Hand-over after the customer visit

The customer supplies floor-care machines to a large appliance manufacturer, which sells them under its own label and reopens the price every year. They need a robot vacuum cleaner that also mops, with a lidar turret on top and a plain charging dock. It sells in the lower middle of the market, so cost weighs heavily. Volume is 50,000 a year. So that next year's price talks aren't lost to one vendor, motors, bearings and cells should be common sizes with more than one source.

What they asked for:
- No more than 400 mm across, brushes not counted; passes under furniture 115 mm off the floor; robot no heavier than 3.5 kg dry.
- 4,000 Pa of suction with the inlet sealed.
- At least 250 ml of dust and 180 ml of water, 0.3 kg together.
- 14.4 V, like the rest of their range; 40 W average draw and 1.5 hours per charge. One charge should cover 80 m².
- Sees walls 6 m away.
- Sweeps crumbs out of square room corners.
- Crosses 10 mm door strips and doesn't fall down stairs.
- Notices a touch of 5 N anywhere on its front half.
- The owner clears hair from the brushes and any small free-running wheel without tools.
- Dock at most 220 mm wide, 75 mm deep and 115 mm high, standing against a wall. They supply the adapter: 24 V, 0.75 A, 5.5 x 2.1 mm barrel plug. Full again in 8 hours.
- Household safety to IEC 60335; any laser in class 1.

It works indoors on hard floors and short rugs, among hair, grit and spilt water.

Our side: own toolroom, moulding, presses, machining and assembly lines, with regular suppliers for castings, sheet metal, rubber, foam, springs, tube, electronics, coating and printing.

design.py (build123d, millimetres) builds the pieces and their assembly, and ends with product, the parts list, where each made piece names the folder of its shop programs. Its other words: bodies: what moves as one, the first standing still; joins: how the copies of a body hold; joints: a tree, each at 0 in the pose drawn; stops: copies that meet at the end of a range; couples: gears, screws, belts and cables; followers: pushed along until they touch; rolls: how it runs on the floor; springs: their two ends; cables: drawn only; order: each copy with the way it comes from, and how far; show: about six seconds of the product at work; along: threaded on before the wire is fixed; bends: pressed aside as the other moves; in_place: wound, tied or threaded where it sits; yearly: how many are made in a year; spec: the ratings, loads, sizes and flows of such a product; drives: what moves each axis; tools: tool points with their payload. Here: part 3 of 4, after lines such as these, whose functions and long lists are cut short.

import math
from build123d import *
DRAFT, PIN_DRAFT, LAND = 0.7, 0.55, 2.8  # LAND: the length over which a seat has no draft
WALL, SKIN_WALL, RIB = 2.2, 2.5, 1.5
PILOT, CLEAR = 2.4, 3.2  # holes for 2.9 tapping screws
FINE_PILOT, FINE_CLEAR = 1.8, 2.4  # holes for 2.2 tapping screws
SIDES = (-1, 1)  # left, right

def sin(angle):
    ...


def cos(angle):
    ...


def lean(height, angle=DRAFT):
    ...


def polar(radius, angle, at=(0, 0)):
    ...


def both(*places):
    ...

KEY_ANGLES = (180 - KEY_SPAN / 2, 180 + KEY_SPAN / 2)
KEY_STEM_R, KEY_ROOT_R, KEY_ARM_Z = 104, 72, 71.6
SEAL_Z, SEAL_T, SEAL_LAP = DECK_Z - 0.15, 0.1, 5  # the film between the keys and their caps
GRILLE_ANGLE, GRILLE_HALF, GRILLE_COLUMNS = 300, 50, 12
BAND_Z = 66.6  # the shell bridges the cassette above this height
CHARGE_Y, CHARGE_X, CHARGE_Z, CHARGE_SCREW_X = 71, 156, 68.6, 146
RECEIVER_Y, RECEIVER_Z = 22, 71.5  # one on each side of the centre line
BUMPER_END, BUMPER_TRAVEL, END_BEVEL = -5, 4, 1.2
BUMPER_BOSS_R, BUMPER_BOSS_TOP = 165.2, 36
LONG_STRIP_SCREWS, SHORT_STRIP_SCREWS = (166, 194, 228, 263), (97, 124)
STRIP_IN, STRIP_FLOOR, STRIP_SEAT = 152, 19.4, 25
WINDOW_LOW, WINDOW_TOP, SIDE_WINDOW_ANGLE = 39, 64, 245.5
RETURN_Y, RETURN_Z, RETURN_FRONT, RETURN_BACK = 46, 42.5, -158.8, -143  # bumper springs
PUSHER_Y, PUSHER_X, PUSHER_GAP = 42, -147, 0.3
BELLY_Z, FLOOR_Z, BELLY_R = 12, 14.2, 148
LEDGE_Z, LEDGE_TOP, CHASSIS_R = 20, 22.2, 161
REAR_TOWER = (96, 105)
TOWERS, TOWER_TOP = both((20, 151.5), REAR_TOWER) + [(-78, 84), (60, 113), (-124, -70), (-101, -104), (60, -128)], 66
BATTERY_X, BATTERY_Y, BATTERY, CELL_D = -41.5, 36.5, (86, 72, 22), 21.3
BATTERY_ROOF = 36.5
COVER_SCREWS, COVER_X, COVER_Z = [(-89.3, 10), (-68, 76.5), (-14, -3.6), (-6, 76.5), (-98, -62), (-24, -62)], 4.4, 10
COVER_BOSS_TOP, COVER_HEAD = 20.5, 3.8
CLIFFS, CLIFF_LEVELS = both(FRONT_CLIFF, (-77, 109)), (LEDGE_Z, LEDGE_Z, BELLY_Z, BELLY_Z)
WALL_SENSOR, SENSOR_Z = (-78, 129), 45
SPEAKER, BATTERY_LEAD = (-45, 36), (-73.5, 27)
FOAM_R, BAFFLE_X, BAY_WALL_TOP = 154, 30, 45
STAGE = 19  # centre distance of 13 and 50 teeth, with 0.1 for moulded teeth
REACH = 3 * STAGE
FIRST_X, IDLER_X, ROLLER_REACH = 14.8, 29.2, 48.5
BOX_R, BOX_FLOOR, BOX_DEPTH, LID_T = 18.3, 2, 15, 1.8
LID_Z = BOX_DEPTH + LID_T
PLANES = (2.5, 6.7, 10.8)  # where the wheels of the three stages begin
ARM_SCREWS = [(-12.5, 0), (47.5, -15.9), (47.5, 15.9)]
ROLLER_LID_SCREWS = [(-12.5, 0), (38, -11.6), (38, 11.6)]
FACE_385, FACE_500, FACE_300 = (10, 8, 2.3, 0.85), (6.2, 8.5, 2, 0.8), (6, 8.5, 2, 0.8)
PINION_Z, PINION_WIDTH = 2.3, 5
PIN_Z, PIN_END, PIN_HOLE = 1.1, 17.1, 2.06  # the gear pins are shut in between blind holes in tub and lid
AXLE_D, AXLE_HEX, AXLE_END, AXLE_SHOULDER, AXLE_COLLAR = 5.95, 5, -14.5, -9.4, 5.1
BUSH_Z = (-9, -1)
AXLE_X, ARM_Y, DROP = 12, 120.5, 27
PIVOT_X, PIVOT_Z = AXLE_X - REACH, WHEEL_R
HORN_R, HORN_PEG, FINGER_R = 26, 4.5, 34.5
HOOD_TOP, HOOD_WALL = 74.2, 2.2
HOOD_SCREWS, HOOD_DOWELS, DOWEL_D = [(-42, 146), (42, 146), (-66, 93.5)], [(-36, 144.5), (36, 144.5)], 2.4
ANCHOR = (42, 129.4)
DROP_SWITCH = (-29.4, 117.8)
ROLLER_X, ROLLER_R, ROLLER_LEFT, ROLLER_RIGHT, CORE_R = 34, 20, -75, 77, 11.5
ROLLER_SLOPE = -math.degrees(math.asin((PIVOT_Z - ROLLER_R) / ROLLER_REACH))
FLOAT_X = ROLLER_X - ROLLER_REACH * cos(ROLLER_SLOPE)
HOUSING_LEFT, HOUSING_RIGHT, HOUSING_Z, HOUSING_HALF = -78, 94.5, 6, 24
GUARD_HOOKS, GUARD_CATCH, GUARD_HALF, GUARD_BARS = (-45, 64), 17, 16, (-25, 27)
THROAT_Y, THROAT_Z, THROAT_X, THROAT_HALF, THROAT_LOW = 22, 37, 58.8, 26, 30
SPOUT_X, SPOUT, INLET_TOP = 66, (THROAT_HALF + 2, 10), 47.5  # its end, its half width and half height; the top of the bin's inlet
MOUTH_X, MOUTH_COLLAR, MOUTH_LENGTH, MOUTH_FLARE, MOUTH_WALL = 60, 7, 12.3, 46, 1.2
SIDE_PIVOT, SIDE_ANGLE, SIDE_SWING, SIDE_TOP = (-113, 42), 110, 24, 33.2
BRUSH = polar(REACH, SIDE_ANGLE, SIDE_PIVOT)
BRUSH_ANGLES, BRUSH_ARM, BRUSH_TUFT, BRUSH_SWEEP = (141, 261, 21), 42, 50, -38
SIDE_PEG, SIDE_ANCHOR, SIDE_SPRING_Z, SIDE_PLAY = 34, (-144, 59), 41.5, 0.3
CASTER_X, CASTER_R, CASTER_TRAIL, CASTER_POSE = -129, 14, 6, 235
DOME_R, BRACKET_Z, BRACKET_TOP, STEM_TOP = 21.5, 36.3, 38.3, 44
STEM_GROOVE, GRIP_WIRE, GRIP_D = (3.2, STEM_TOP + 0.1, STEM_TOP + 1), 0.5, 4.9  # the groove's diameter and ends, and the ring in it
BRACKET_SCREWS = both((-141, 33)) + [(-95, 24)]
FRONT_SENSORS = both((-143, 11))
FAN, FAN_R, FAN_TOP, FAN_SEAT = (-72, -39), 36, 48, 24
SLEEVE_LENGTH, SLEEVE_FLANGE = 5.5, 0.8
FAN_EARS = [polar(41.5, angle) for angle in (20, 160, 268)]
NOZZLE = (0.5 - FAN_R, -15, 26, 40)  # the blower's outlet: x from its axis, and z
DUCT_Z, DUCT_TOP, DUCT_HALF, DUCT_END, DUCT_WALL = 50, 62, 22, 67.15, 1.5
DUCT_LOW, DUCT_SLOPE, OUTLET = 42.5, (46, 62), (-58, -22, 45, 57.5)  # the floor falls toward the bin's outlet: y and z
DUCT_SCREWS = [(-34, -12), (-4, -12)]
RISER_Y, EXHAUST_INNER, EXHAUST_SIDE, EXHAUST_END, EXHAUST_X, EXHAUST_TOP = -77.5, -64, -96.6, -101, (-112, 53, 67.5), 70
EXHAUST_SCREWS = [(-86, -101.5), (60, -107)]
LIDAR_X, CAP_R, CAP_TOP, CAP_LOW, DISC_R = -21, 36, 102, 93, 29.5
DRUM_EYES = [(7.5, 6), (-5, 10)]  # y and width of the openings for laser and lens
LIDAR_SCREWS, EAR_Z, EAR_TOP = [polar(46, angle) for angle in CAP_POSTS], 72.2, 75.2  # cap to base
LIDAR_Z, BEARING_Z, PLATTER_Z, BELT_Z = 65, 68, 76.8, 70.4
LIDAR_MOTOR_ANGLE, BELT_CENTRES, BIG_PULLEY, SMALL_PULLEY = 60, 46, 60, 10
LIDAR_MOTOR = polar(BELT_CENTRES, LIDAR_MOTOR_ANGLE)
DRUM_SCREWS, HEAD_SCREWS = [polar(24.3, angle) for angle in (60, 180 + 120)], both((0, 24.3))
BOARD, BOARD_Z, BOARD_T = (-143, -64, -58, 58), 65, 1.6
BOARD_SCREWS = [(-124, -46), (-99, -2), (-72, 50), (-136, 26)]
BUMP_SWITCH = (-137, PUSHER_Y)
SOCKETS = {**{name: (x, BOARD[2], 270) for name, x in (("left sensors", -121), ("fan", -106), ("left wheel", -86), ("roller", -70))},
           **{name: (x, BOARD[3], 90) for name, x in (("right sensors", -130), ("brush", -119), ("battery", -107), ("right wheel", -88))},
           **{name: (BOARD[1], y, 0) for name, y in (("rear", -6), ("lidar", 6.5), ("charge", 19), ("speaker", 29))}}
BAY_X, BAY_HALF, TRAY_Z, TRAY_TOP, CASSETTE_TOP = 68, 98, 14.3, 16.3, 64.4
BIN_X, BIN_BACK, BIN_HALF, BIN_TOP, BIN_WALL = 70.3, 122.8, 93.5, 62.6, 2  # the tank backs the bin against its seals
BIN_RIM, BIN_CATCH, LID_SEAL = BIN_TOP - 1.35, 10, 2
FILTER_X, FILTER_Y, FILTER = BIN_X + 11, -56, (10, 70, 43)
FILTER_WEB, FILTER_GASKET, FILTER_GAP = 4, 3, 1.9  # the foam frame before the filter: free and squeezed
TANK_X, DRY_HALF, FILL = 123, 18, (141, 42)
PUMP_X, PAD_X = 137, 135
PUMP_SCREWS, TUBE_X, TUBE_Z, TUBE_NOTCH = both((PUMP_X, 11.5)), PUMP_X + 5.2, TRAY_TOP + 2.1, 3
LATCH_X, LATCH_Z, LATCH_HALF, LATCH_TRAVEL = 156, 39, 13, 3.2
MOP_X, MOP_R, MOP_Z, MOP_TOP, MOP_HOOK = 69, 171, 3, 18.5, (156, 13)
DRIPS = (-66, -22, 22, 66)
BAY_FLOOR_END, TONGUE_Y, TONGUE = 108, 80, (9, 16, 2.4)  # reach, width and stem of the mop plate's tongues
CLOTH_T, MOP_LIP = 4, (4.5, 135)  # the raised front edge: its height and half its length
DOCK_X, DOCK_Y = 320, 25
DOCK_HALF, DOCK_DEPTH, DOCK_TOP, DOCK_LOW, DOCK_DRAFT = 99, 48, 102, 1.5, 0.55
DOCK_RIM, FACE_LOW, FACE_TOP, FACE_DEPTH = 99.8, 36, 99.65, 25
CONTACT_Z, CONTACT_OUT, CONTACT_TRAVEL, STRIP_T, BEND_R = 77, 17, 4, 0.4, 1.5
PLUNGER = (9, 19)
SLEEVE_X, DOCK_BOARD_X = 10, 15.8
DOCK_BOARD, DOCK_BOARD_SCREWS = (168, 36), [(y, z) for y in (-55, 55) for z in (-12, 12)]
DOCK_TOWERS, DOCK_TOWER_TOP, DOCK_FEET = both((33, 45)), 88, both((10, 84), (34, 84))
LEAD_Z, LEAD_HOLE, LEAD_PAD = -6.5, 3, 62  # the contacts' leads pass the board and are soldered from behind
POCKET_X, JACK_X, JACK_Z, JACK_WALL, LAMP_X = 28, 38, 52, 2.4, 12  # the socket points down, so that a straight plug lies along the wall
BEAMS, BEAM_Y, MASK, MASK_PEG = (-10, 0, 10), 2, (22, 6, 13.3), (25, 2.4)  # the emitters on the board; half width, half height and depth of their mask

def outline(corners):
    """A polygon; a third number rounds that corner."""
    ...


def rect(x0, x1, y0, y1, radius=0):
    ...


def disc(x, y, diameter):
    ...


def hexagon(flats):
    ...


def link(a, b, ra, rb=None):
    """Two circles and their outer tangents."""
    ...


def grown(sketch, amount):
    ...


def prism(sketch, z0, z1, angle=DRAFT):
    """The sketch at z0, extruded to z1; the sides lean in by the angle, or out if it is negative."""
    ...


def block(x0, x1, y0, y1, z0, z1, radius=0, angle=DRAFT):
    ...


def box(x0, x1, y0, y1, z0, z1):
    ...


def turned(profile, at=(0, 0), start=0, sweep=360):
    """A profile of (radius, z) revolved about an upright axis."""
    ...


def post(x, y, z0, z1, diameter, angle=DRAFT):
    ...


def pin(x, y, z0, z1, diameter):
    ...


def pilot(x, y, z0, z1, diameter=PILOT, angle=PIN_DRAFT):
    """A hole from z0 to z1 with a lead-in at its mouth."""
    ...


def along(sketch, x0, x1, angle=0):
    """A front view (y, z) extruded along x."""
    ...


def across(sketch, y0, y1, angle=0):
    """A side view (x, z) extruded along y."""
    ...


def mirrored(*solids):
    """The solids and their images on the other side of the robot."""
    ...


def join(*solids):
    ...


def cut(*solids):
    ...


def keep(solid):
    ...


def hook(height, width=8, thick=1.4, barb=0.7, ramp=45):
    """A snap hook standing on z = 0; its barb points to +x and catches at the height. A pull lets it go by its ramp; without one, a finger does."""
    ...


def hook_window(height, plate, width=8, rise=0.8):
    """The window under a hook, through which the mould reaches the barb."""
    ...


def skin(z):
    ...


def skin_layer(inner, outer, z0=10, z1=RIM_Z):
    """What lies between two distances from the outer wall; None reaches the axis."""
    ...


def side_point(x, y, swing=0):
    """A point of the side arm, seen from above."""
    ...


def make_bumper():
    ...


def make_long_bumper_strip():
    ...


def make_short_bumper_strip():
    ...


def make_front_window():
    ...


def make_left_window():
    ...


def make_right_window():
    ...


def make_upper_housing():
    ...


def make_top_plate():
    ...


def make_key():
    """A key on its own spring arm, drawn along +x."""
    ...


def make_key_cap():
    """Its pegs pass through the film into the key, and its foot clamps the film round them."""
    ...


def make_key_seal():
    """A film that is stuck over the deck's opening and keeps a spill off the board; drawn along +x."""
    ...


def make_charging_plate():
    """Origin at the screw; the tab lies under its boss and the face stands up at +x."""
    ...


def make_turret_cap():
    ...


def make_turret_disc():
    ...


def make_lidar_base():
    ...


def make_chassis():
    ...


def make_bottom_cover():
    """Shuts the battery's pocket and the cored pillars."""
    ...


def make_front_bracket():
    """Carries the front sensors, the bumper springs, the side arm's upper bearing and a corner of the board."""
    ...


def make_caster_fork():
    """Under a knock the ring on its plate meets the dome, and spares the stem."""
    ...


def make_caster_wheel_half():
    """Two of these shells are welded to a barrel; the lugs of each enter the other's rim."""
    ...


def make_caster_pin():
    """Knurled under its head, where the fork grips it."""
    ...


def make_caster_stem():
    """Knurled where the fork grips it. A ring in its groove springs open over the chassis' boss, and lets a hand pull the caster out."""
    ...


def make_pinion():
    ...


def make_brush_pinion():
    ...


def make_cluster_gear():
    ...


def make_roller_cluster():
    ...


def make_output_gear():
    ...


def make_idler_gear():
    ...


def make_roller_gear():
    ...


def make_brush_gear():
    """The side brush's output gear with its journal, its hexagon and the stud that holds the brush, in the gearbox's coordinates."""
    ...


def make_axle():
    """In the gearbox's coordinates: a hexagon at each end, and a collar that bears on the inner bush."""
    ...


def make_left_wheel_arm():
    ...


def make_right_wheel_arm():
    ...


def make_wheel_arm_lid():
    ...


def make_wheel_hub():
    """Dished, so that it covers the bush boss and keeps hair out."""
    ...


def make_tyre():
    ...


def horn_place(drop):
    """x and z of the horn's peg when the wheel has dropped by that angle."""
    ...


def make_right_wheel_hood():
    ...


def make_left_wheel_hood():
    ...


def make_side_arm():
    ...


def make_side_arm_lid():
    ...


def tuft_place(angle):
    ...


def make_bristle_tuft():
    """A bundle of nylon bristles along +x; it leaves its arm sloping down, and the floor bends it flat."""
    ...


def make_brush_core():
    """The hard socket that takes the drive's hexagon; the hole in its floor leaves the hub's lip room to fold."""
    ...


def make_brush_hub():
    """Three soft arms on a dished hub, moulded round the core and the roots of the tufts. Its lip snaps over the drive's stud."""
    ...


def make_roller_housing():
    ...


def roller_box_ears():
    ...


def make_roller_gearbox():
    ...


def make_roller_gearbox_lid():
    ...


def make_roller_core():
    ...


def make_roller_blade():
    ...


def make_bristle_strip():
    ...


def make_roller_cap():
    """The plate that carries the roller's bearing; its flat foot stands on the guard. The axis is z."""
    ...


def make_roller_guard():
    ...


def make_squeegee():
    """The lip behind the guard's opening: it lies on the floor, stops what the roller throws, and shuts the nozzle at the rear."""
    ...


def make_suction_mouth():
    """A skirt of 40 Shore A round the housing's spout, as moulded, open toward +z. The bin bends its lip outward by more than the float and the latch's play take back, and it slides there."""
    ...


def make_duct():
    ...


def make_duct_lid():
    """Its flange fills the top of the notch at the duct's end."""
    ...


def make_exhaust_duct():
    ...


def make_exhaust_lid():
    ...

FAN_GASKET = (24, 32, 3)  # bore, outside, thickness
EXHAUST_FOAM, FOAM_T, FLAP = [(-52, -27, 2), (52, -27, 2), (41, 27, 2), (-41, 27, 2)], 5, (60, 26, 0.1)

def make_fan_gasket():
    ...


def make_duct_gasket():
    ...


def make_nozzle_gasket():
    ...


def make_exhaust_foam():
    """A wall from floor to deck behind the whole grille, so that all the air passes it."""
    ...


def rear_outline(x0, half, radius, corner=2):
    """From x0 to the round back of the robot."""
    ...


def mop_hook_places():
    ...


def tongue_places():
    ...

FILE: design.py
def make_suction_tube():
    """From the pump's inlet into the water. Its collar is squeezed between the tray and the notch in the dry room's wall. z is the robot's y, and y points down."""
    half, foot = TUBE_NOTCH + 0.3, TUBE_Z - TRAY_TOP + 0.2
    with BuildPart() as tube:
        join(pin(0, 0, 7.5, 30, 4), prism(outline([(-half, foot), (-half, -half, half - 0.1), (half, -half, half - 0.1), (half, foot)]), DRY_HALF - 0.8, DRY_HALF + 2, 0))
        cut(pin(0, 0, 7.5, 30, 2.2))
    return tube.part


def make_cassette_latch():
    """A slider with a finger pocket; its tongue stands behind the shell's band. Its back runs on the tank's wall, so that the seals can't tilt it."""
    top, back = CASSETTE_TOP - 1.8, skin(LATCH_Z)
    with BuildPart() as latch:
        join(*[along(rect(-LATCH_HALF, LATCH_HALF, LATCH_Z, top), LATCH_X, end, DRAFT) for end in (back, LATCH_X - 6)], pin(LATCH_X, 0, LATCH_Z - 4, LATCH_Z + 1, 4))
        join(across(outline([(LATCH_X, top - 1), (163.9, top - 1), (163.9, BAND_Z + 2.4), (163.3, BAND_Z + 2.4), (161.1, BAND_Z - 0.4), (161.1, top), (LATCH_X, top)]), -6, 6))
        cut(along(rect(2 - LATCH_HALF, LATCH_HALF - 2, LATCH_Z + 2, top - 2, 1), back, LATCH_X - 4.2, 1))
        keep(skin_layer(None, -2))
    return latch.part


def bin_body(wall):
    return block(BIN_X + wall, BIN_BACK - wall, wall - BIN_HALF, BIN_HALF - wall, TRAY_TOP + wall, BIN_RIM, 4 - wall, -DRAFT)


def bin_hook_places():
    return [Location(((BIN_X + BIN_BACK) / 2, side * (BIN_HALF + 1.6), BIN_TOP), (180, 0, 90 * side)) for side in SIDES]


def make_dust_bin():
    """The filter stands in a slot, with a clean room between it and the outlet; two pads take the lid's hooks."""
    thick, width, _ = FILTER
    mid, ledge, floor = (BIN_X + BIN_BACK) / 2, FILTER_X - FILTER_GAP, TRAY_TOP + BIN_WALL
    y0, y1 = FILTER_Y - width / 2 - 0.05, FILTER_Y + width / 2 + 0.05
    with BuildPart() as dust_bin:
        join(bin_body(0), block(mid - 6, mid + 6, -BIN_HALF - 1.4, BIN_HALF + 1.4, BIN_TOP - BIN_CATCH, BIN_RIM, 0, -DRAFT))
        cut(bin_body(BIN_WALL))
        holder = block(BIN_X - 5, FILTER_X + thick + 2.1, -BAY_HALF, y1 + 2.05, floor, BIN_RIM, 0, 0.55) & bin_body(1)
        rooms = [(ledge, FILTER_X + thick + 0.05, y0, y1, floor), (BIN_X - 8, ledge - 2.1, -BAY_HALF - 2, y1, floor),  # slot, clean room
                 (BIN_X, FILTER_X, y0 + FILTER_WEB, y1 - FILTER_WEB, floor + FILTER_WEB), (FILTER_X, 100, y0 + 2, y1 - 2, floor)]  # windows
        join(holder - [block(*room, BIN_TOP, 0, -0.55) for room in rooms])
        cut(along(rect(THROAT_Y - THROAT_HALF, THROAT_Y + THROAT_HALF, THROAT_LOW, INLET_TOP, 3), 65, BIN_X + 3), along(rect(*OUTLET, 1), 65, BIN_X + 3))
    return dust_bin.part


def bin_lid_windows():
    return [place * hook_window(BIN_CATCH, CASSETTE_TOP - BIN_TOP) for place in bin_hook_places()]


def make_bin_lid():
    """Its hooks squeeze the seal; a finger under an overhanging end pulls them off."""
    flare = lean(BIN_RIM - TRAY_TOP)
    x0, x1, half = BIN_X - flare, BIN_BACK + flare, BIN_HALF + flare
    with BuildPart() as lid:
        join(block(x0, x1, -BAY_HALF + 0.3, BAY_HALF - 0.3, BIN_TOP, CASSETTE_TOP, 4, 0))
        lip = [block(x0 + inset, x1 - inset, inset - half, half - inset, BIN_TOP, BIN_TOP - 3, 4.6 - inset, 0) for inset in (BIN_WALL + 0.2, BIN_WALL + 1.4)]
        filter_corner = box(60, FILTER_X + FILTER[0] + 3.5, -100, FILTER_Y + FILTER[1] / 2 + 3.5, BIN_TOP - 4, BIN_TOP)
        cut(*bin_lid_windows())
        join(lip[0] - [lip[1], filter_corner], *[block(x - RIB / 2, x + RIB / 2, -88, 88, BIN_TOP, BIN_TOP - 10) for x in (100, 112)],
             *[place * hook(BIN_CATCH, barb=0.75, ramp=30) for place in bin_hook_places()])
    return lid.part


def mop_outline():
    return rear_outline(MOP_X, 160, MOP_R, 5)


def mop_pods(wall):
    """The raised corners that fill the step under the chassis."""
    ridge = turned([(152.5 + wall, MOP_Z), (MOP_R - wall, MOP_Z), (MOP_R - 3 - wall, MOP_TOP - wall, 3.5 - wall), (155 + wall, MOP_TOP - wall, 2.5 - wall)], start=20, sweep=60)
    ends = prism(rect(MOP_X + wall, 200, BAY_HALF + 2 + wall, 200), MOP_Z, MOP_TOP + 1, 14)
    return mirrored(ridge & ends & prism(grown(mop_outline(), 0.5 - wall), 0, 30, 0))


MOP_CATCH, TONGUE_RISE = TRAY_TOP - MOP_Z - 2.05, FLOOR_Z - MOP_Z - 1.85


def mop_windows():
    reach, width, _ = TONGUE
    under_tongue = block(-lean(TONGUE_RISE + 2), reach + 0.6, -width / 2 - 0.4, width / 2 + 0.4, -2, TONGUE_RISE + 0.9)
    return [place * hook_window(MOP_CATCH, 2) for place in mop_hook_places()] + [place * under_tongue for place in tongue_places()]


def mop_tongue():
    """It stands in a slot of the tray, which takes the drag, and lies on the bay's floor, which holds the plate's front up."""
    (reach, width, stem), rise, top = TONGUE, TONGUE_RISE, TRAY_TOP - MOP_Z - 2.2
    side = outline([(-stem - 2 * lean(rise), 0), (-lean(rise), 0), (0, rise), (reach - 1.5, rise), (reach, rise + 0.8), (reach, top), (-stem, top)])
    return across(side, -width, width) & block(-20, 20, -width / 2, width / 2, 0, top)


def mop_lip(under=False):
    """The sloping front edge that leads the plate over a rug's edge, or what lies under it."""
    rise, half = MOP_LIP
    front = [(MOP_X - rise, MOP_Z + rise), (MOP_X, MOP_Z)]
    if under:
        return across(outline([*front, (MOP_X, 0), (MOP_X - rise, 0)]), -half, half)
    return across(outline([*front, (MOP_X + 1, MOP_Z), (MOP_X + 1, MOP_Z + 2), (MOP_X - rise + 1, MOP_Z + rise + 2), (MOP_X - rise, MOP_Z + rise + 2)]), -half, half)


def make_mop_plate():
    top = MOP_Z + 2
    with BuildPart() as plate:
        join(prism(mop_outline(), MOP_Z, top, 0), *mop_pods(0))
        rim = turned([(165.4, top), (167, top), (166.85, TRAY_Z), (165.55, TRAY_Z)]) & block(120, 200, -BAY_HALF - 7, BAY_HALF + 7, top, TRAY_Z)
        rim -= mirrored(block(120, 200, BAY_HALF - 2, 200, BELLY_Z - 0.5, MOP_TOP, 0, -DRAFT))
        join(rim, *[block(x, x + 1.5, -half, half, top, BELLY_Z - 0.5) for x, half in ((78, 136), (104, 68))])  # rim and front rib run on into the corners
        cut(*mop_pods(2), *mop_windows())
        join(mop_lip(), *[place * mop_tongue() for place in tongue_places()])
        trough = [block(PUMP_X - 3 - wall, PUMP_X + 3 + wall, DRIPS[0] - 4 - wall, DRIPS[-1] + 4 + wall, top, TRAY_Z, 2 + wall, way * DRAFT) for wall, way in ((1.5, 1), (0, -1))]
        join(trough[0] - trough[1], *[place * hook(MOP_CATCH) for place in mop_hook_places()])
        cut(*[pin(PUMP_X, y, MOP_Z, top, 2) for y in DRIPS], *[pin(x, y, MOP_Z, top, 8) for x, y in both(REAR_TOWER)])  # the last for the driver
    return plate.part


def make_mop_cloth():
    """Drawn at its free thickness: the robot's weight squeezes it by a quarter between plate and floor."""
    with BuildPart() as cloth:
        extrude(grown(mop_outline(), 0.2), CLOTH_T)
    return cloth.part


# Dock

def dock_outline(inset=0.0):
    front, back, half = inset, DOCK_DEPTH - inset, DOCK_HALF - inset
    return outline([(front, 0.6 - half, 8 - inset), (back, -half, 3 - inset), (back, half, 3 - inset), (front, half - 0.6, 8 - inset)])


def dock_solid(wall, top=DOCK_RIM, low=DOCK_LOW):
    return prism(grown(dock_outline(wall), lean(top - DOCK_RIM, DOCK_DRAFT)) if top > DOCK_RIM else dock_outline(wall), top, low + wall, DOCK_DRAFT)


def dock_recess(wall):
    """The pocket for the adapter's plug, and the groove that leads its cord to either side."""
    if wall:
        return [block(POCKET_X - wall - 0.4, 60, -22.6, 22.6, DOCK_LOW + 1, JACK_Z + JACK_WALL), block(DOCK_DEPTH - 7, 60, -110, 110, DOCK_LOW + 1, 12)]
    return [along(rect(-20, 20, DOCK_LOW + 2.3, JACK_Z - 0.05, 2), POCKET_X, 60, -DRAFT), along(rect(-110, 110, DOCK_LOW + 2.1, 10), DOCK_DEPTH - 5, 60, -DRAFT)]


def dock_towers():
    return [post(x, y, DOCK_LOW, DOCK_TOWER_TOP - 2, 9, DOCK_DRAFT) for x, y in DOCK_TOWERS]


def dock_front_gap():
    return block(-10, FACE_DEPTH, -110, 110, FACE_LOW, DOCK_RIM + 1, 0, -DOCK_DRAFT)


def make_dock_body():
    with BuildPart() as body:
        join(dock_solid(0))
        cut(dock_solid(2) - dock_recess(2))
        cut(dock_front_gap(), *dock_recess(0), pin(JACK_X, 0, JACK_Z - 1, JACK_Z + JACK_WALL, 8.1))
        join(*[post(x, y, DOCK_LOW + 1, DOCK_TOWER_TOP, 12.6, DOCK_DRAFT) for x, y in DOCK_TOWERS])
        cut(*dock_towers(), *[pin(x, y, DOCK_TOWER_TOP - 2, DOCK_TOWER_TOP, CLEAR) for x, y in DOCK_TOWERS])
    return body.part


def plunger_outline(grow, y=0.0, z=0.0):
    width, height = PLUNGER[0] / 2 + grow, PLUNGER[1] / 2 + grow
    return rect(y - width, y + width, z - height, z + height, 3 + grow)


def make_dock_face():
    """Dark, and clear to infrared."""
    tilt, rise = lean(FACE_DEPTH), lean(DOCK_RIM - FACE_LOW, DOCK_DRAFT)
    side = outline([(-1, FACE_LOW), (FACE_DEPTH - 0.15, FACE_LOW + tilt), (FACE_DEPTH + rise - 0.15, FACE_TOP - tilt), (-1, FACE_TOP)])
    bosses = [(y, CONTACT_Z + z) for y, z in DOCK_BOARD_SCREWS]
    with BuildPart() as face:
        join(dock_solid(0))
        cut(dock_solid(2))
        keep(across(side, -110, 110))
        join(*mirrored(along(plunger_outline(1.9, CHARGE_Y, CONTACT_Z), 1.5, SLEEVE_X, DRAFT)), *[along(disc(y, z, 4.8), 1.5, DOCK_BOARD_X, DRAFT) for y, z in bosses])
        cut(*mirrored(along(plunger_outline(0.3, CHARGE_Y, CONTACT_Z), SLEEVE_X, -1, DOCK_DRAFT)), *[along(disc(y, z, FINE_PILOT), DOCK_BOARD_X, 3, PIN_DRAFT) for y, z in bosses])
    return face.part


def make_dock_top():
    with BuildPart() as top:
        join(prism(dock_outline(), DOCK_RIM, DOCK_TOP, 0))
        chamfer(top.edges().group_by(Axis.Z)[-1], 0.5)
        lip = prism(dock_outline(2.2), DOCK_RIM, DOCK_RIM - 2.5, 0) - prism(rect(3.5, DOCK_DEPTH - 3.5, 4.1 - DOCK_HALF, DOCK_HALF - 4.1, 5), DOCK_RIM, DOCK_RIM - 2.5, 0)
        join(lip, *[post(x, y, DOCK_RIM, DOCK_TOWER_TOP, 6.4) for x, y in DOCK_TOWERS])
        cut(*[pilot(x, y, DOCK_TOWER_TOP, DOCK_RIM) for x, y in DOCK_TOWERS], pin(LAMP_X, 0, DOCK_RIM, DOCK_TOP, 2.1))
    return top.part


def beam_cells():
    half, height, depth = MASK
    wall = BEAMS[-1] / 2
    return [block(x0, x1, 1.4 - height, height - 1.4, 0, depth - 1.2, 0.8) for x0, x1 in ((1.4 - half, -wall - 0.6), (0.6 - wall, wall - 0.6), (wall + 0.6, half - 1.4))]


def make_beam_mask():
    """An opaque cell over each emitter. An edge before each outer one keeps its code to its own side, and a slit leaves the middle one a beam of 6 degrees."""
    (half, height, depth), (peg_x, peg_d) = MASK, MASK_PEG
    edge, rise = BEAMS[-1] - 0.5, height - 2.5
    with BuildPart() as mask:
        join(block(-half, half, -height, height, 0, depth, 2), prism(link((-peg_x, 0), (peg_x, 0), 2.5), 0, 1.3, 0), *[pin(side * peg_x, 0, 0, -BOARD_T, peg_d) for side in SIDES])
        cut(*beam_cells(), *[box(x0, x1, -rise, rise, depth - 2, depth) for x0, x1 in ((2.5 - half, -edge), (-0.6, 0.6), (edge, half - 2.5))])
    return mask.part


CONTACT_HALF, CONTACT_WIDTH, CONTACT_LEG = 7.4, 4.4, 9
NOSE_X = 1.2 - CONTACT_OUT


def make_dock_plunger():
    """Its axis is x, through the origin."""
    with BuildPart() as plunger:
        join(along(plunger_outline(0), SLEEVE_X, NOSE_X, DOCK_DRAFT), along(plunger_outline(1.6), SLEEVE_X, SLEEVE_X + 1.8), along(rect(-2, 2, -5.5, 5.5), NOSE_X, -CONTACT_OUT + STRIP_T))
        cut(along(plunger_outline(-1.2), SLEEVE_X + 1.8, NOSE_X + 2.8, DOCK_DRAFT))
        join(*[along(rect(-3.8, 3.8, z - 0.75, z + 0.75), NOSE_X + 2.8, SLEEVE_X + 1.8, DOCK_DRAFT) for z in (-3.8, 3.8)])  # webs that guide the spring
        cut(*[box(NOSE_X, NOSE_X + 3, -CONTACT_WIDTH / 2 - 0.06, CONTACT_WIDTH / 2 + 0.06, z - 0.5, z + 0.5) for z in (STRIP_T / 2 - CONTACT_HALF, CONTACT_HALF - STRIP_T / 2)])
    return plunger.part


def make_dock_contact():
    """A strip round the plunger's nose; the front lies on z = 0 and the legs stand up."""
    half, radius = CONTACT_HALF, BEND_R
    with BuildPart() as contact:
        join(along(outline([(-half, CONTACT_LEG), (-half, 0, radius + STRIP_T), (half, 0, radius + STRIP_T), (half, CONTACT_LEG), (half - STRIP_T, CONTACT_LEG),
                            (half - STRIP_T, STRIP_T, radius), (STRIP_T - half, STRIP_T, radius), (STRIP_T - half, CONTACT_LEG)]), -CONTACT_WIDTH / 2, CONTACT_WIDTH / 2))
    return contact.part


# Boards and springs

def board_corners():
    x0, x1, y0, y1 = BOARD
    return [(x0, y0 + 6), (x0 + 6, y0), (x1, y0), (x1, y1), (x0 + 6, y1), (x0, y1 - 6)]


def make_main_board():
    with BuildPart() as board:
        extrude(outline(board_corners()), BOARD_T)
        cut(*[pin(x, y, 0, BOARD_T, CLEAR) for x, y in BOARD_SCREWS], pin(SOCKETS["battery"][0], BOARD[3] - 5.1, 0, BOARD_T, 3))  # the last for the battery socket's peg
    return board.part


def make_dock_board():
    with BuildPart() as board:
        with BuildSketch():
            Rectangle(*DOCK_BOARD)
            with Locations(*DOCK_BOARD_SCREWS):
                Circle(FINE_CLEAR / 2, mode=Mode.SUBTRACT)
            with Locations(*[(side * CHARGE_Y, LEAD_Z) for side in SIDES]):
                Circle(LEAD_HOLE / 2, mode=Mode.SUBTRACT)
            with Locations(*[(side * MASK_PEG[0], BEAM_Y) for side in SIDES]):
                Circle(MASK_PEG[1] / 2 + 0.05, mode=Mode.SUBTRACT)
        extrude(amount=BOARD_T)
    return board.part


WHEEL_SPRING_Y = ANCHOR[1]
WHEEL_SPRING_ENDS = (horn_place(0)[0] + HORN_PEG / 2 + 0.1, ANCHOR[0] - HORN_PEG / 2 - 0.1)
SIDE_SPRING_PEG = side_point(SIDE_PEG - 1, -3.5)
# wire, outside diameter, active coils, free length, fitted length, ends
SPRINGS = {
    "wheel": (0.8, 6, 55, 55, WHEEL_SPRING_ENDS[1] - WHEEL_SPRING_ENDS[0], "hooks"),  # 8 N at the tyre
    "side": (0.55, 5, 26, 15.5, math.dist(SIDE_ANCHOR, SIDE_SPRING_PEG) - 2.9, "hooks"),  # holds the arm out against twice the brush's rated drag
    "bumper": (0.45, 6, 8, 20, RETURN_BACK - RETURN_FRONT, "closed"),
    "latch": (0.5, 6, 11, 31, LATCH_Z - TRAY_TOP, "closed"),
    "contact": (0.45, 5.6, 14, 33, DOCK_BOARD_X - NOSE_X - 2.8, "closed"),
}


def spring(kind):
    wire, outside, _, _, fitted, _ = SPRINGS[kind]
    with BuildPart() as coil:
        with BuildSketch():
            Circle(outside / 2)
            Circle(outside / 2 - wire, mode=Mode.SUBTRACT)
        extrude(amount=fitted)
    return coil.part


def make_wheel_spring():
    return spring("wheel")


def make_side_arm_spring():
    return spring("side")


def make_bumper_spring():
    return spring("bumper")


def make_latch_spring():
    return spring("latch")


def make_contact_spring():
    return spring("contact")


# Bought parts

SWITCH_T, SWITCH_PITCH, SWITCH_HINGE, SWITCH_LIFT = 5.8, 6.5, (-5.4, 5.3), 12.5  # lever microswitch 13 x 6
TACT_H, TACT_TRAVEL = 4.3, 0.3  # tact switch 6 x 6
PUMP_FLANGE, BATTERY_PLUG = 23, 12
BUMP_TRAVEL, BUMP_TIP = BUMPER_TRAVEL - PUSHER_GAP, PUSHER_X + PUSHER_GAP - BUMP_SWITCH[0]  # long-stroke detector switch 11 x 6.4


def make_screw(d, length, head, height, pointed=True):
    """Pan head with a cross recess; the origin is under the head."""
    tip = [(0.1 * d, -length), (d / 2, 0.8 * d - length)] if pointed else [(0.38 * d, -length), (d / 2, 0.12 * d - length)]
    with BuildPart() as screw:
        join(turned([(0, -length), *tip, (d / 2, 0), (head / 2, 0), (head / 2, height, 0.5 * height), (0, height)]))
        cut(*[Rot(0, 0, angle) * box(-0.25 * head, 0.25 * head, -0.06 * head, 0.06 * head, 0.45 * height, height) for angle in (0, 90)])
    return screw.part


def make_sunk_screw(d, length, head):
    """Countersunk tapping screw with a cross recess; the origin is on top of the head."""
    with BuildPart() as screw:
        join(turned([(0, -length), (0.1 * d, -length), (d / 2, 0.8 * d - length), (d / 2, (d - head) / 2), (head / 2, 0), (0, 0)]))
        cut(*[Rot(0, 0, angle) * box(-0.22 * head, 0.22 * head, -0.06 * head, 0.06 * head, -0.7, 0) for angle in (0, 90)])
    return screw.part


def make_grip_ring():
    with BuildPart() as ring:
        with BuildSketch(Plane.XZ):
            with Locations(((GRIP_D - GRIP_WIRE) / 2, 0)):
                Circle(GRIP_WIRE / 2)
        revolve(axis=Axis.Z, revolution_arc=285)
    return ring.part


def make_ring(bore, outside, length):
    with BuildPart() as ring:
        join(turned([(bore / 2, 0), (outside / 2 - 0.2, 0), (outside / 2, 0.2), (outside / 2, length - 0.2), (outside / 2 - 0.2, length), (bore / 2, length)]))
    return ring.part


def make_dowel(d, length):
    with BuildPart() as dowel:
        join(turned([(0, 0), (d / 2 - 0.2, 0), (d / 2, 0.3), (d / 2, length - 0.3), (d / 2 - 0.2, length), (0, length)]))
    return dowel.part

def make_motor(d, length, face, rise, thread, encoder=False):
    """A can motor: the face lies on z = 0, the can at -z."""
    boss, screw_at, shaft = (face[0], rise), *face[1:3]
    with BuildPart() as motor:
        join(turned([(0, boss[1]), (boss[0] / 2, boss[1]), (boss[0] / 2, 0), (d / 2, 0, 0.9), (d / 2, 2.5 - length), (d / 2 - 0.5, 2.5 - length), (d / 2 - 0.5, -length),
                     (boss[0] / 2, -length), (boss[0] / 2, -length - 2), (0, -length - 2)]),
             *[box(side * d / 3 - 0.2, side * d / 3 + 0.2, -1.3, 1.3, -length - 2.5, -length) for side in SIDES])
        if encoder:  # Hall board, magnet disc and socket
            join(pin(0, 0, -length - 2, -length - 3.2, d - 2), pin(0, 0, -length - 3.2, -length - 7, 14), box(8, 12, -6, 6, -length - 7, -length - 3.2))
        cut(pin(0, 0, -3, boss[1], shaft + 0.04), *[pin(0, side * screw_at, -3.5, 0, thread) for side in SIDES])
    return motor.part


def make_motor_shaft(face, length):
    d, flat = face[2:]
    with BuildPart() as shaft:
        join(turned([(0, -2.9), (d / 2, -2.9), (d / 2, length - 0.2), (d / 2 - 0.2, length), (0, length)]))
        cut(box(flat, d, -d, d, PINION_Z, length))
    return shaft.part


def make_blower():
    """Scroll, motor and ears; the origin is on the floor under its axis. It draws from above and blows to -y."""
    x0, x1, z0, z1 = NOZZLE
    with BuildPart() as blower:
        join(turned([(0, 15), (15, 15), (15, 25), (FAN_R, 25, 2), (FAN_R, 42, 4), (16, 45), (16, FAN_TOP), (0, FAN_TOP)]), box(x0, x1, -FAN_R, 0, z0, z1),
             *[prism(link((0.8 * x, 0.8 * y), (x, y), 5.2), FAN_SEAT + 2, FAN_SEAT + 4, 0) for x, y in FAN_EARS])
        cut(turned([(0, 17), (2.02, 17), (2.02, 27), (FAN_R - 1.5, 27), (FAN_R - 1.5, 40), (12, 43), (12, FAN_TOP), (0, FAN_TOP)]), box(x0 + 1.5, x1 - 1.5, -FAN_R - 1, 0, z0 + 1.5, z1 - 1.5),
            *[pin(x, y, FAN_SEAT, FAN_SEAT + 5, 6.4) for x, y in FAN_EARS])
    return blower.part


def make_impeller():
    with BuildPart() as impeller:
        join(turned([(0, 17.2), (2, 17.2), (2, 30), (30, 30), (30, 31), (5, 31), (2, 36), (0, 36)]), turned([(12, 37), (30, 37), (30, 38), (13, 38), (13, 40), (12, 40)]))
        join(*[Rot(0, 0, angle) * Pos(12.5, 0, 0) * Rot(0, 0, 50) * box(0, 20, -0.4, 0.4, 31, 37) for angle in range(0, 360, 40)])
    return impeller.part


def make_fan_grommet():
    with BuildPart() as grommet:
        join(turned([(2.2, 0), (4.3, 0), (4.3, 2), (3.2, 2), (3.2, 4), (4.3, 4), (4.3, 6), (2.2, 6)]))
    return grommet.part


def make_fan_sleeve():
    """The screw clamps this, and not the rubber."""
    top = SLEEVE_LENGTH + SLEEVE_FLANGE
    with BuildPart() as sleeve:
        join(turned([(1.55, 0), (2.2, 0), (2.2, SLEEVE_LENGTH), (4, SLEEVE_LENGTH), (4, top), (1.55, top)]))
    return sleeve.part


def make_battery():
    """Four 21700 cells side by side, with their protection board, in a sleeve."""
    length, width, height = BATTERY
    with BuildPart() as pack:
        join(*[across(disc((k - 1.5) * CELL_D, height / 2, height - 0.1), -width / 2, width / 2) for k in range(4)], box(-1.5 * CELL_D, 1.5 * CELL_D, -width / 2, width / 2, 0, height))
        join(Pos(BATTERY_LEAD[0] - BATTERY_X, BATTERY_LEAD[1] - BATTERY_Y) * box(-3.5, 2.5, -5, 5, height - 1, height + BATTERY_PLUG))
    return pack.part


def make_switch_case():
    with BuildPart() as case:
        join(box(-6.4, 6.4, -1.5, 5, 0, SWITCH_T), *[box(x - 0.25, x + 0.25, -5, -1.5, 0, SWITCH_T) for x in (-5.08, 0, 5.08)])
        cut(*[pin(side * SWITCH_PITCH / 2, 0, 0, SWITCH_T, 2) for side in SIDES], pin(*SWITCH_HINGE, 1.2, 4.6, 1.3), box(-2.75, -0.25, 2.2, 5, 2.05, 3.75))
    return case.part


def make_switch_lever():
    with BuildPart() as lever:
        join(pin(*SWITCH_HINGE, 1.3, 4.5, 1.2), Pos(*SWITCH_HINGE) * Rot(0, 0, SWITCH_LIFT) * box(0, 10.8, -0.15, 0.15, 1.3, 4.5), across(disc(-1.5, SWITCH_T / 2, 1.6), 4, 6.1))
    return lever.part


def make_bump_switch():
    """It lies on the board, and its plunger points along -x."""
    with BuildPart() as case:
        join(box(-5.5, 5.5, -3.2, 3.2, 0, SWITCH_T))
        cut(box(-5.5, BUMP_TIP + 7 + BUMP_TRAVEL, -1.55, 1.55, 1.35, SWITCH_T - 1.35))
    return case.part


def make_bump_plunger():
    with BuildPart() as plunger:
        join(box(BUMP_TIP, BUMP_TIP + 7, -1.5, 1.5, 1.4, SWITCH_T - 1.4))
    return plunger.part


def make_tact_switch():
    with BuildPart() as switch:
        join(box(-3, 3, -3, 3, 0, TACT_H - 0.8), box(-4.5, 4.5, -2.6, 2.6, 0, 0.3))
        cut(pin(0, 0, 2 - TACT_TRAVEL, TACT_H, 3.6))
    return switch.part


def make_tact_button():
    with BuildPart() as button:
        join(pin(0, 0, 2, TACT_H, 3.5))
    return button.part


def make_cliff_sensor():
    """Snaps into the floor from below and looks down; z = 0 is the belly."""
    barb = outline([(3, WALL + 0.05), (3.6, WALL + 0.05), (3, WALL + 3), (-3, WALL + 3), (-3.6, WALL + 0.05)])
    with BuildPart() as sensor:
        join(box(-3, 3, -5.5, 5.5, 0, 10), block(-4, 4, -6.5, 6.5, 0, -1, 1.5, 0), across(barb, -2, 2))
        cut(*[pin(0, side * 2.8, -1, -0.4, 3.4) for side in SIDES], box(-1.4, 1.4, -2.5, 2.5, 6.5, 10))  # eyes, and the socket for its lead
    return sensor.part


def make_proximity_sensor():
    """Emitter and receiver look along +x; the origin is under its ear."""
    with BuildPart() as sensor:
        join(box(4, 9, -7, 7, 0, 12), prism(link((0, 0), (5, 0), 3.2), 0, 1.6, 0), *[along(disc(side * 3.4, 7, 4.6), 9, 9.8) for side in SIDES])
        cut(pin(0, 0, 0, 1.6, CLEAR), box(5.1, 7.9, -2.5, 2.5, 8.5, 12))  # the last is the socket for its lead
    return sensor.part


def make_dock_receiver():
    """Its hood leaves only the +y half of the eye open, so that the pair tells left from right."""
    with BuildPart() as receiver:
        join(along(disc(0, 0, 5.06), 0, 4), box(-5, 0, -3.5, 3.5, -3.5, 3.5))
        cut(along(disc(0, 0, 3.8), 1, 4) & box(0, 5, 0, 3, -3, 3))
    return receiver.part


def make_speaker():
    with BuildPart() as speaker:
        join(turned([(0, 0), (6.75, 0), (6.75, 2.4), (11, 2.4), (14, 4.4), (14, 5), (12, 5), (4, 3.8), (0, 4.2)]))
    return speaker.part


def make_lidar_head():
    """Laser, lens, image sensor and receiver coil on one frame; it looks along -x."""
    with BuildPart() as head:
        join(block(-20, 4, -15, 15, PLATTER_Z, 94, 3, 0), prism(link(*HEAD_SCREWS, 3.2), PLATTER_Z, PLATTER_Z + 7, 0), pin(0, 0, PLATTER_Z - 1.2, PLATTER_Z, 20),
             *[along(disc(y, 88.5, width - 1), -29, -20) for y, width in DRUM_EYES])
        cut(*[pin(x, y, PLATTER_Z, PLATTER_Z + 7, FINE_PILOT) for x, y in HEAD_SCREWS])
    return head.part


def make_lidar_coil():
    with BuildPart() as coil:
        join(pin(0, 0, LIDAR_Z + 2, BEARING_Z + 6.6, 20.9))
    return coil.part


def make_lidar_belt():
    with BuildPart() as belt:
        path = link((0, 0), LIDAR_MOTOR, BIG_PULLEY / 2, SMALL_PULLEY / 2).wire()
        with BuildSketch(Plane(path @ 0, z_dir=path % 0)):
            Circle(0.75)
        sweep(path=path)
    return belt.part


def make_filter():
    thick, width, height = FILTER
    with BuildPart() as element:
        join(box(0, thick, -width / 2, width / 2, 0, height))
        cut(*[prism(outline([(end * thick, y - 1.6), (thick / 2 + (0.5 - end) * 8, y), (end * thick, y + 1.6)]), FILTER_WEB, height - 2.5, 0)
              for end in (0, 1) for y in (4 * k + 2 * end - 29 for k in range(15))])
    return element.part


def make_pump():
    """Upright; the outlet points down through the tray, the inlet to +y. The origin is on the floor under its axis."""
    with BuildPart() as pump:
        join(turned([(0, TRAY_Z - 2), (1.5, TRAY_Z - 2), (1.5, TRAY_TOP + 0.3), (7.5, TRAY_TOP + 0.3), (7.5, 32), (6, 32), (6, 52), (0, 52)]),
             prism(link((0, -PUMP_SCREWS[1][1]), (0, PUMP_SCREWS[1][1]), 3), PUMP_FLANGE, PUMP_FLANGE + 1.6, 0), across(disc(TUBE_X - PUMP_X, TUBE_Z, 2.6), 0, 11))
        cut(*[pin(0, y, PUMP_FLANGE, PUMP_FLANGE + 1.6, FINE_CLEAR) for _, y in PUMP_SCREWS])
    return pump.part


def make_contact_pads():
    with BuildPart() as pads:
        join(box(-4, 4, -9, 9, -1.8, 0), box(-5, 5, -10, 10, -3, -1.8))
    return pads.part


def make_contact_block():
    with BuildPart() as contacts:
        join(box(-3.5, 3.5, -9, 9, 69, 71), *[turned([(0, CASSETTE_TOP), (1, CASSETTE_TOP, 0.9), (1, 69), (0, 69)], (0, side * 6)) for side in SIDES])
        cut(pin(0, 0, 69, 71, FINE_CLEAR))
    return contacts.part


def make_jack():
    """Barrel socket 5.5 x 2.1, M8 x 1; the panel's face is z = 0."""
    with BuildPart() as jack:
        join(turned([(2.8, 2), (5, 2), (5, 0), (4, 0), (4, -8), (3.25, -8), (3.25, -13), (0, -13), (0, -2), (1, -2), (1, -9), (2.8, -9)]))
    return jack.part


def make_jack_nut():
    with BuildPart() as nut:
        extrude(hexagon(13), 4)
        cut(pin(0, 0, 0, 4, 8))
    return nut.part


def make_foot():
    with BuildPart() as foot:
        join(turned([(0, 0), (5, 0), (4.4, -DOCK_LOW), (0, -DOCK_LOW)]))
    return foot.part


# Places

def frame(origin, x_dir=(1, 0, 0), z_dir=(0, 0, 1)):
    return Plane(origin, x_dir, z_dir).location


def from_above(places, z):
    return [Location((x, y, z)) for x, y in places]


def from_below(places, z):
    return [Location((x, y, z), (180, 0, 0)) for x, y in places]


def bearing(x, y, z, angle):
    return Location((x, y, z), (0, 0, angle))


ORIGIN = Location()
ARMS = [frame((PIVOT_X, side * ARM_Y, PIVOT_Z), z_dir=(0, side, 0)) for side in SIDES]
ROLLER_BOX = frame((FLOAT_X, HOUSING_LEFT, PIVOT_Z), (cos(ROLLER_SLOPE), 0, sin(ROLLER_SLOPE)), (0, -1, 0))
SIDE_BOX = frame((*SIDE_PIVOT, SIDE_TOP), (cos(SIDE_ANGLE), sin(SIDE_ANGLE), 0), (0, 0, -1))
BOXES, FACES = [*ARMS, SIDE_BOX, ROLLER_BOX], [FACE_385, FACE_385, FACE_500, FACE_385]
OUTPUTS = [ARMS[0] * Pos(REACH, 0, 0), ARMS[1] * Pos(REACH, 0, 0), ROLLER_BOX * Pos(ROLLER_REACH, 0, 0)]
GEAR_PINS = [(STAGE, 2 * STAGE), (STAGE, 2 * STAGE), (STAGE, 2 * STAGE, REACH), (FIRST_X, IDLER_X)]
LID_SCREWS = [ARM_SCREWS, ARM_SCREWS, ARM_SCREWS, ROLLER_LID_SCREWS]
ROLLER = frame((ROLLER_X, 0, ROLLER_R), z_dir=(0, 1, 0)) * Rot(0, 0, -ROLLER_SLOPE)
ROLLER_END = frame((ROLLER_X, 0, ROLLER_R), (-1, 0, 0), (0, 1, 0))
CASTER = bearing(CASTER_X, 0, 0, CASTER_POSE)
CASTER_AXLE = CASTER * frame((CASTER_TRAIL, 0, CASTER_R), z_dir=(0, 1, 0))
BRUSH_HUB = Pos(*BRUSH, 0)
LIDAR = Pos(LIDAR_X, 0, 0)
LIDAR_DRIVE = LIDAR * bearing(*LIDAR_MOTOR, LIDAR_Z, LIDAR_MOTOR_ANGLE)
DOCK = Pos(DOCK_X, DOCK_Y, 0)
PLUNGERS = [DOCK * Pos(0, side * CHARGE_Y, CONTACT_Z) for side in SIDES]
DOCK_PCB = DOCK * frame((DOCK_BOARD_X + BOARD_T, 0, CONTACT_Z), (0, -1, 0), (-1, 0, 0))
BOARD_TOP = BOARD_Z + BOARD_T
SWITCHES = [frame((DROP_SWITCH[0], side * DROP_SWITCH[1], HOOD_TOP - HOOD_WALL - SWITCH_T * (side > 0)), (0, side, 0), (0, 0, side)) for side in SIDES]
BUMP_SWITCHES = from_above(both(BUMP_SWITCH), BOARD_TOP)
KEY_SWITCHES = from_above([polar(KEY_STEM_R, angle) for angle in KEY_ANGLES], BOARD_TOP)
PROXIMITY = [bearing(x, y, SENSOR_Z, 180) for x, y in FRONT_SENSORS] + [bearing(x, y, SENSOR_Z, -side * SIDE_WINDOW_ANGLE) for (x, y), side in zip(both(WALL_SENSOR), SIDES)]
FAN_MOUNTS = [(FAN[0] + x, FAN[1] + y) for x, y in FAN_EARS]
HORN_Z = horn_place(0)[1]
SIDE_PULL = (Vector(*SIDE_SPRING_PEG) - Vector(*SIDE_ANCHOR)).normalized()
SIDE_SPRING = Plane(Vector(*SIDE_ANCHOR, SIDE_SPRING_Z) + 1.45 * SIDE_PULL, z_dir=SIDE_PULL).location
TO_REAR = dict(x_dir=(0, 1, 0), z_dir=(1, 0, 0))
BIN_FRONT = frame((BIN_X + BIN_WALL, 0, TRAY_TOP + BIN_WALL), (0, 1, 0), (cos(DRAFT), 0, sin(DRAFT)))

if __name__ == "__main__":
    screw, long_screw = make_screw(2.9, 9.5, 5.5, 2.4), make_screw(2.9, 13, 5.5, 2.4)
    fine_screw = make_screw(2.2, 6.5, 4.2, 1.8)
    m2, m2_5, m3 = make_screw(2, 4, 4, 1.6, False), make_screw(2.5, 5, 5, 2.1, False), make_screw(3, 6, 5.6, 2.4, False)
    sunk_screw, key_cap, receiver, bump_switch, bump_plunger = make_sunk_screw(2.2, 9.5, COVER_HEAD), make_key_cap(), make_dock_receiver(), make_bump_switch(), make_bump_plunger()
    key, charging_plate, arm_lid, hub, tyre, axle = make_key(), make_charging_plate(), make_wheel_arm_lid(), make_wheel_hub(), make_tyre(), make_axle()
    pinion, cluster, output_gear, gear_pin, bush = make_pinion(), make_cluster_gear(), make_output_gear(), make_dowel(2, PIN_END - PIN_Z), make_ring(6, 10, 6)
    wheel_motor, motor_shaft = make_motor(27.7, 37.8, FACE_385, 2, 2.5, True), make_motor_shaft(FACE_385, 12)
    tuft, blade, bristles, grommet, sleeve = make_bristle_tuft(), make_roller_blade(), make_bristle_strip(), make_fan_grommet(), make_fan_sleeve()
    switch_case, switch_lever, cliff, proximity = make_switch_case(), make_switch_lever(), make_cliff_sensor(), make_proximity_sensor()
    wheel_spring, bumper_spring, contact_spring, caster_half = make_wheel_spring(), make_bumper_spring(), make_contact_spring(), make_caster_wheel_half()
    plunger, contact, foot, tact_switch, tact_button = make_dock_plunger(), make_dock_contact(), make_foot(), make_tact_switch(), make_tact_button()
    assembly = Compound(children=[
        ORIGIN * make_chassis(),  # Chassis-1
        ORIGIN * make_upper_housing(),  # Upper housing-1
        ORIGIN * make_top_plate(),  # Top plate-1
        *[place * screw for place in from_below(TOWERS, TOWER_TOP - 2)],  # Shell screw
        *[Rot(0, 0, angle) * key for angle in KEY_ANGLES],  # Key
        *[Rot(0, 0, angle) * key_cap for angle in KEY_ANGLES],  # Key cap
        bearing(0, 0, SEAL_Z, 180) * make_key_seal(),  # Key seal-1
        *[place * fine_screw for place in from_below([polar(KEY_ROOT_R, angle) for angle in KEY_ANGLES], KEY_ARM_Z)],  # Key screw
        *[place * charging_plate for place in from_above(both((CHARGE_SCREW_X, CHARGE_Y)), CHARGE_Z)],  # Charging plate
        *[place * fine_screw for place in from_below(both((CHARGE_SCREW_X, CHARGE_Y)), CHARGE_Z - STRIP_T)],  # Plate screw
        *[Location((161.6, side * RECEIVER_Y, RECEIVER_Z), (90 - 90 * side, 0, 0)) * receiver for side in SIDES],  # Dock receiver
        Pos(PAD_X, 0, 0) * make_contact_block(),  # Pump contacts-1
        from_below([(PAD_X, 0)], 69)[0] * fine_screw,  # Contact screw-1
        ORIGIN * make_bumper(),  # Bumper-1
        ORIGIN * make_long_bumper_strip(),  # Long bumper strip-1
        ORIGIN * make_short_bumper_strip(),  # Short bumper strip-1
        *[place * fine_screw for place in from_below([polar(BUMPER_BOSS_R, angle) for angle in LONG_STRIP_SCREWS + SHORT_STRIP_SCREWS], STRIP_SEAT)],  # Strip screw
        ORIGIN * make_front_window(),  # Front window-1
        ORIGIN * make_left_window(),  # Left window-1
        ORIGIN * make_right_window(),  # Right window-1
        *[frame((RETURN_FRONT, side * RETURN_Y, RETURN_Z), **TO_REAR) * bumper_spring for side in SIDES],  # Bumper spring
        ORIGIN * make_front_bracket(),  # Front bracket-1
        *[place * screw for place in from_above(BRACKET_SCREWS, BRACKET_TOP)],  # Bracket screw
        *[place * proximity for place in PROXIMITY],  # Proximity sensor
        *[place * Pos(0, 0, 1.6) * screw for place in PROXIMITY],  # Sensor screw
        *[Pos(x, y, z) * cliff for (x, y), z in zip(CLIFFS, CLIFF_LEVELS)],  # Cliff sensor
        *[place * switch_case for place in SWITCHES],  # Switch
        *[place * switch_lever for place in SWITCHES],  # Switch lever
        *[place * bump_switch for place in BUMP_SWITCHES],  # Bump switch
        *[place * bump_plunger for place in BUMP_SWITCHES],  # Bump switch plunger
        *[place * tact_switch for place in KEY_SWITCHES],  # Key switch
        *[place * tact_button for place in KEY_SWITCHES],  # Key switch button
        Pos(0, 0, BOARD_Z) * make_main_board(),  # Main board-1
        *[place * screw for place in from_above(BOARD_SCREWS, BOARD_TOP)],  # Board screw
        Pos(BATTERY_X, BATTERY_Y, BELLY_Z + 0.3) * make_battery(),  # Battery-1
        ORIGIN * make_bottom_cover(),  # Bottom cover-1
        *[place * sunk_screw for place in from_below(COVER_SCREWS, COVER_Z + 0.1)],  # Cover screw
        Pos(*SPEAKER, BATTERY_ROOF) * make_speaker(),  # Speaker-1
        CASTER * make_caster_fork(),  # Caster fork-1
        CASTER * make_caster_stem(),  # Caster stem-1
        CASTER * Pos(0, 0, STEM_GROOVE[2] - GRIP_WIRE / 2) * make_grip_ring(),  # Grip ring-1
        *[CASTER_AXLE * Rot(angle, 0, 0) * caster_half for angle in (0, 180)],  # Caster wheel half
        CASTER_AXLE * make_caster_pin(),  # Caster pin-1
        ARMS[0] * make_left_wheel_arm(),  # Left wheel arm-1
        ARMS[1] * make_right_wheel_arm(),  # Right wheel arm-1
        *[place * arm_lid for place in ARMS],  # Wheel arm lid
        ORIGIN * make_left_wheel_hood(),  # Left wheel hood-1
        ORIGIN * make_right_wheel_hood(),  # Right wheel hood-1
        *[place * screw for place in from_above(both(*HOOD_SCREWS), PIVOT_Z + 2)],  # Hood screw
        *[frame((WHEEL_SPRING_ENDS[0], side * WHEEL_SPRING_Y, HORN_Z), **TO_REAR) * wheel_spring for side in SIDES],  # Wheel spring
        *[place * hub for place in OUTPUTS[:2]],  # Wheel hub
        *[place * tyre for place in OUTPUTS[:2]],  # Tyre
        *[place * Location((0, 0, AXLE_END - 1.8), (180, 0, 0)) * m3 for place in OUTPUTS[:2]],  # Wheel screw
        *[place * wheel_motor for place in ARMS],  # Wheel motor
        *[place * motor_shaft for place in ARMS],  # Wheel motor shaft
        SIDE_BOX * make_motor(32, 19.5, FACE_500, 1.6, 2.5),  # Brush motor-1
        SIDE_BOX * make_motor_shaft(FACE_500, 10),  # Brush motor shaft-1
        ROLLER_BOX * make_motor(27.7, 37.8, FACE_385, 2, 2.5),  # Roller motor-1
        ROLLER_BOX * motor_shaft,  # Roller motor shaft-1
        *[place * Pos(0, side * face[1], BOX_FLOOR) * m2_5 for place, face in zip(BOXES, FACES) for side in SIDES],  # Motor screw
        *[place * Pos(0, 0, PINION_Z) * pinion for place in (*ARMS, ROLLER_BOX)],  # Pinion
        SIDE_BOX * Pos(0, 0, PINION_Z) * make_brush_pinion(),  # Brush pinion-1
        *[place * Pos((k + 1) * STAGE, 0, PLANES[k]) * cluster for place in BOXES[:3] for k in range(2)],  # Cluster gear
        *[place * Pos(0, 0, PLANES[2]) * output_gear for place in OUTPUTS[:2]],  # Output gear
        *[place * Pos(x, 0, PIN_Z) * gear_pin for place, pins in zip(BOXES, GEAR_PINS) for x in pins],  # Gear pin
        *[place * axle for place in OUTPUTS],  # Axle
        *[place * Pos(0, 0, z) * bush for place in OUTPUTS for z in BUSH_Z],  # Axle bush
        *[place * Pos(x, y, LID_Z) * fine_screw for place, screws in zip(BOXES, LID_SCREWS) for x, y in screws],  # Lid screw
        SIDE_BOX * make_side_arm(),  # Side arm-1
        SIDE_BOX * make_side_arm_lid(),  # Side arm lid-1
        SIDE_BOX * Pos(REACH, 0, 0) * make_brush_gear(),  # Brush gear-1
        SIDE_BOX * Pos(REACH, 0, BOX_DEPTH) * make_ring(8, 12, 5),  # Brush bush-1
        SIDE_SPRING * make_side_arm_spring(),  # Side arm spring-1
        BRUSH_HUB * make_brush_hub(),  # Brush hub-1
        BRUSH_HUB * make_brush_core(),  # Brush core-1
        *[BRUSH_HUB * tuft_place(angle) * tuft for angle in BRUSH_ANGLES],  # Bristle tuft
        ORIGIN * make_roller_housing(),  # Roller housing-1
        ROLLER_BOX * make_roller_gearbox(),  # Roller gearbox-1
        ROLLER_BOX * make_roller_gearbox_lid(),  # Roller gearbox lid-1
        *[ROLLER_BOX * Pos(x, y, BOX_FLOOR) * fine_screw for x, y in roller_box_ears()],  # Gearbox screw
        ROLLER_BOX * Pos(FIRST_X, 0, PLANES[0]) * make_roller_cluster(),  # Roller cluster-1
        ROLLER_BOX * Pos(IDLER_X, 0, PLANES[1]) * make_idler_gear(),  # Idler gear-1
        OUTPUTS[2] * Pos(0, 0, PLANES[2]) * make_roller_gear(),  # Roller gear-1
        ROLLER * make_roller_core(),  # Roller core-1
        *[ROLLER * Rot(0, 0, angle) * blade for angle in (0, 180)],  # Roller blade
        *[ROLLER * Rot(0, 0, angle) * bristles for angle in (90, 270)],  # Bristle strip
        ROLLER * Pos(0, 0, ROLLER_RIGHT - 6) * make_ring(11.4, 19, 6),  # Roller bearing outer-1
        ROLLER * Pos(0, 0, ROLLER_RIGHT - 6) * make_ring(7, 10.84, 6),  # Roller bearing inner-1
        ROLLER_END * make_roller_cap(),  # Roller cap-1
        ORIGIN * make_roller_guard(),  # Roller guard-1
        frame((ROLLER_X + GUARD_HALF, ROLLER_RIGHT, 0), z_dir=(0, -1, 0)) * make_squeegee(),  # Squeegee-1
        frame((MOUTH_X, THROAT_Y, THROAT_Z), **TO_REAR) * make_suction_mouth(),  # Suction mouth-1
        Pos(*FAN, 0) * make_blower(),  # Blower-1
        Pos(*FAN, 0) * make_impeller(),  # Impeller-1
        *[place * grommet for place in from_above(FAN_MOUNTS, FAN_SEAT)],  # Fan grommet
        *[place * sleeve for place in from_above(FAN_MOUNTS, FAN_SEAT)],  # Fan sleeve
        *[place * long_screw for place in from_above(FAN_MOUNTS, FAN_SEAT + SLEEVE_LENGTH + SLEEVE_FLANGE)],  # Fan screw
        Pos(*FAN, DUCT_Z - FAN_GASKET[2]) * make_fan_gasket(),  # Fan gasket-1
        ORIGIN * make_duct(),  # Duct-1
        ORIGIN * make_duct_lid(),  # Duct lid-1
        *[place * screw for place in from_above(DUCT_SCREWS, DUCT_Z + DUCT_WALL)],  # Duct screw
        frame((DUCT_END - 0.15, sum(OUTLET[:2]) / 2, sum(OUTLET[2:]) / 2), **TO_REAR) * make_duct_gasket(),  # Duct gasket-1
        ORIGIN * make_exhaust_duct(),  # Exhaust duct-1
        ORIGIN * make_exhaust_lid(),  # Exhaust lid-1
        *[place * screw for place in from_above(EXHAUST_SCREWS, EXHAUST_TOP + DUCT_WALL)],  # Exhaust screw
        frame((FAN[0] + sum(NOZZLE[:2]) / 2, RISER_Y - 0.5, sum(NOZZLE[2:]) / 2), z_dir=(0, 1, 0)) * make_nozzle_gasket(),  # Nozzle gasket-1
        Rot(0, 0, GRILLE_ANGLE) * frame((FOAM_R, 0, LEDGE_TOP - EXHAUST_FOAM[0][1]), **TO_REAR) * make_exhaust_foam(),  # Exhaust foam-1
        LIDAR * make_turret_cap(),  # Turret cap-1
        LIDAR * make_turret_disc(),  # Turret disc-1
        LIDAR * make_lidar_base(),  # Lidar base-1
        *[LIDAR * place * screw for place in from_above(LIDAR_SCREWS, EAR_TOP)],  # Turret screw
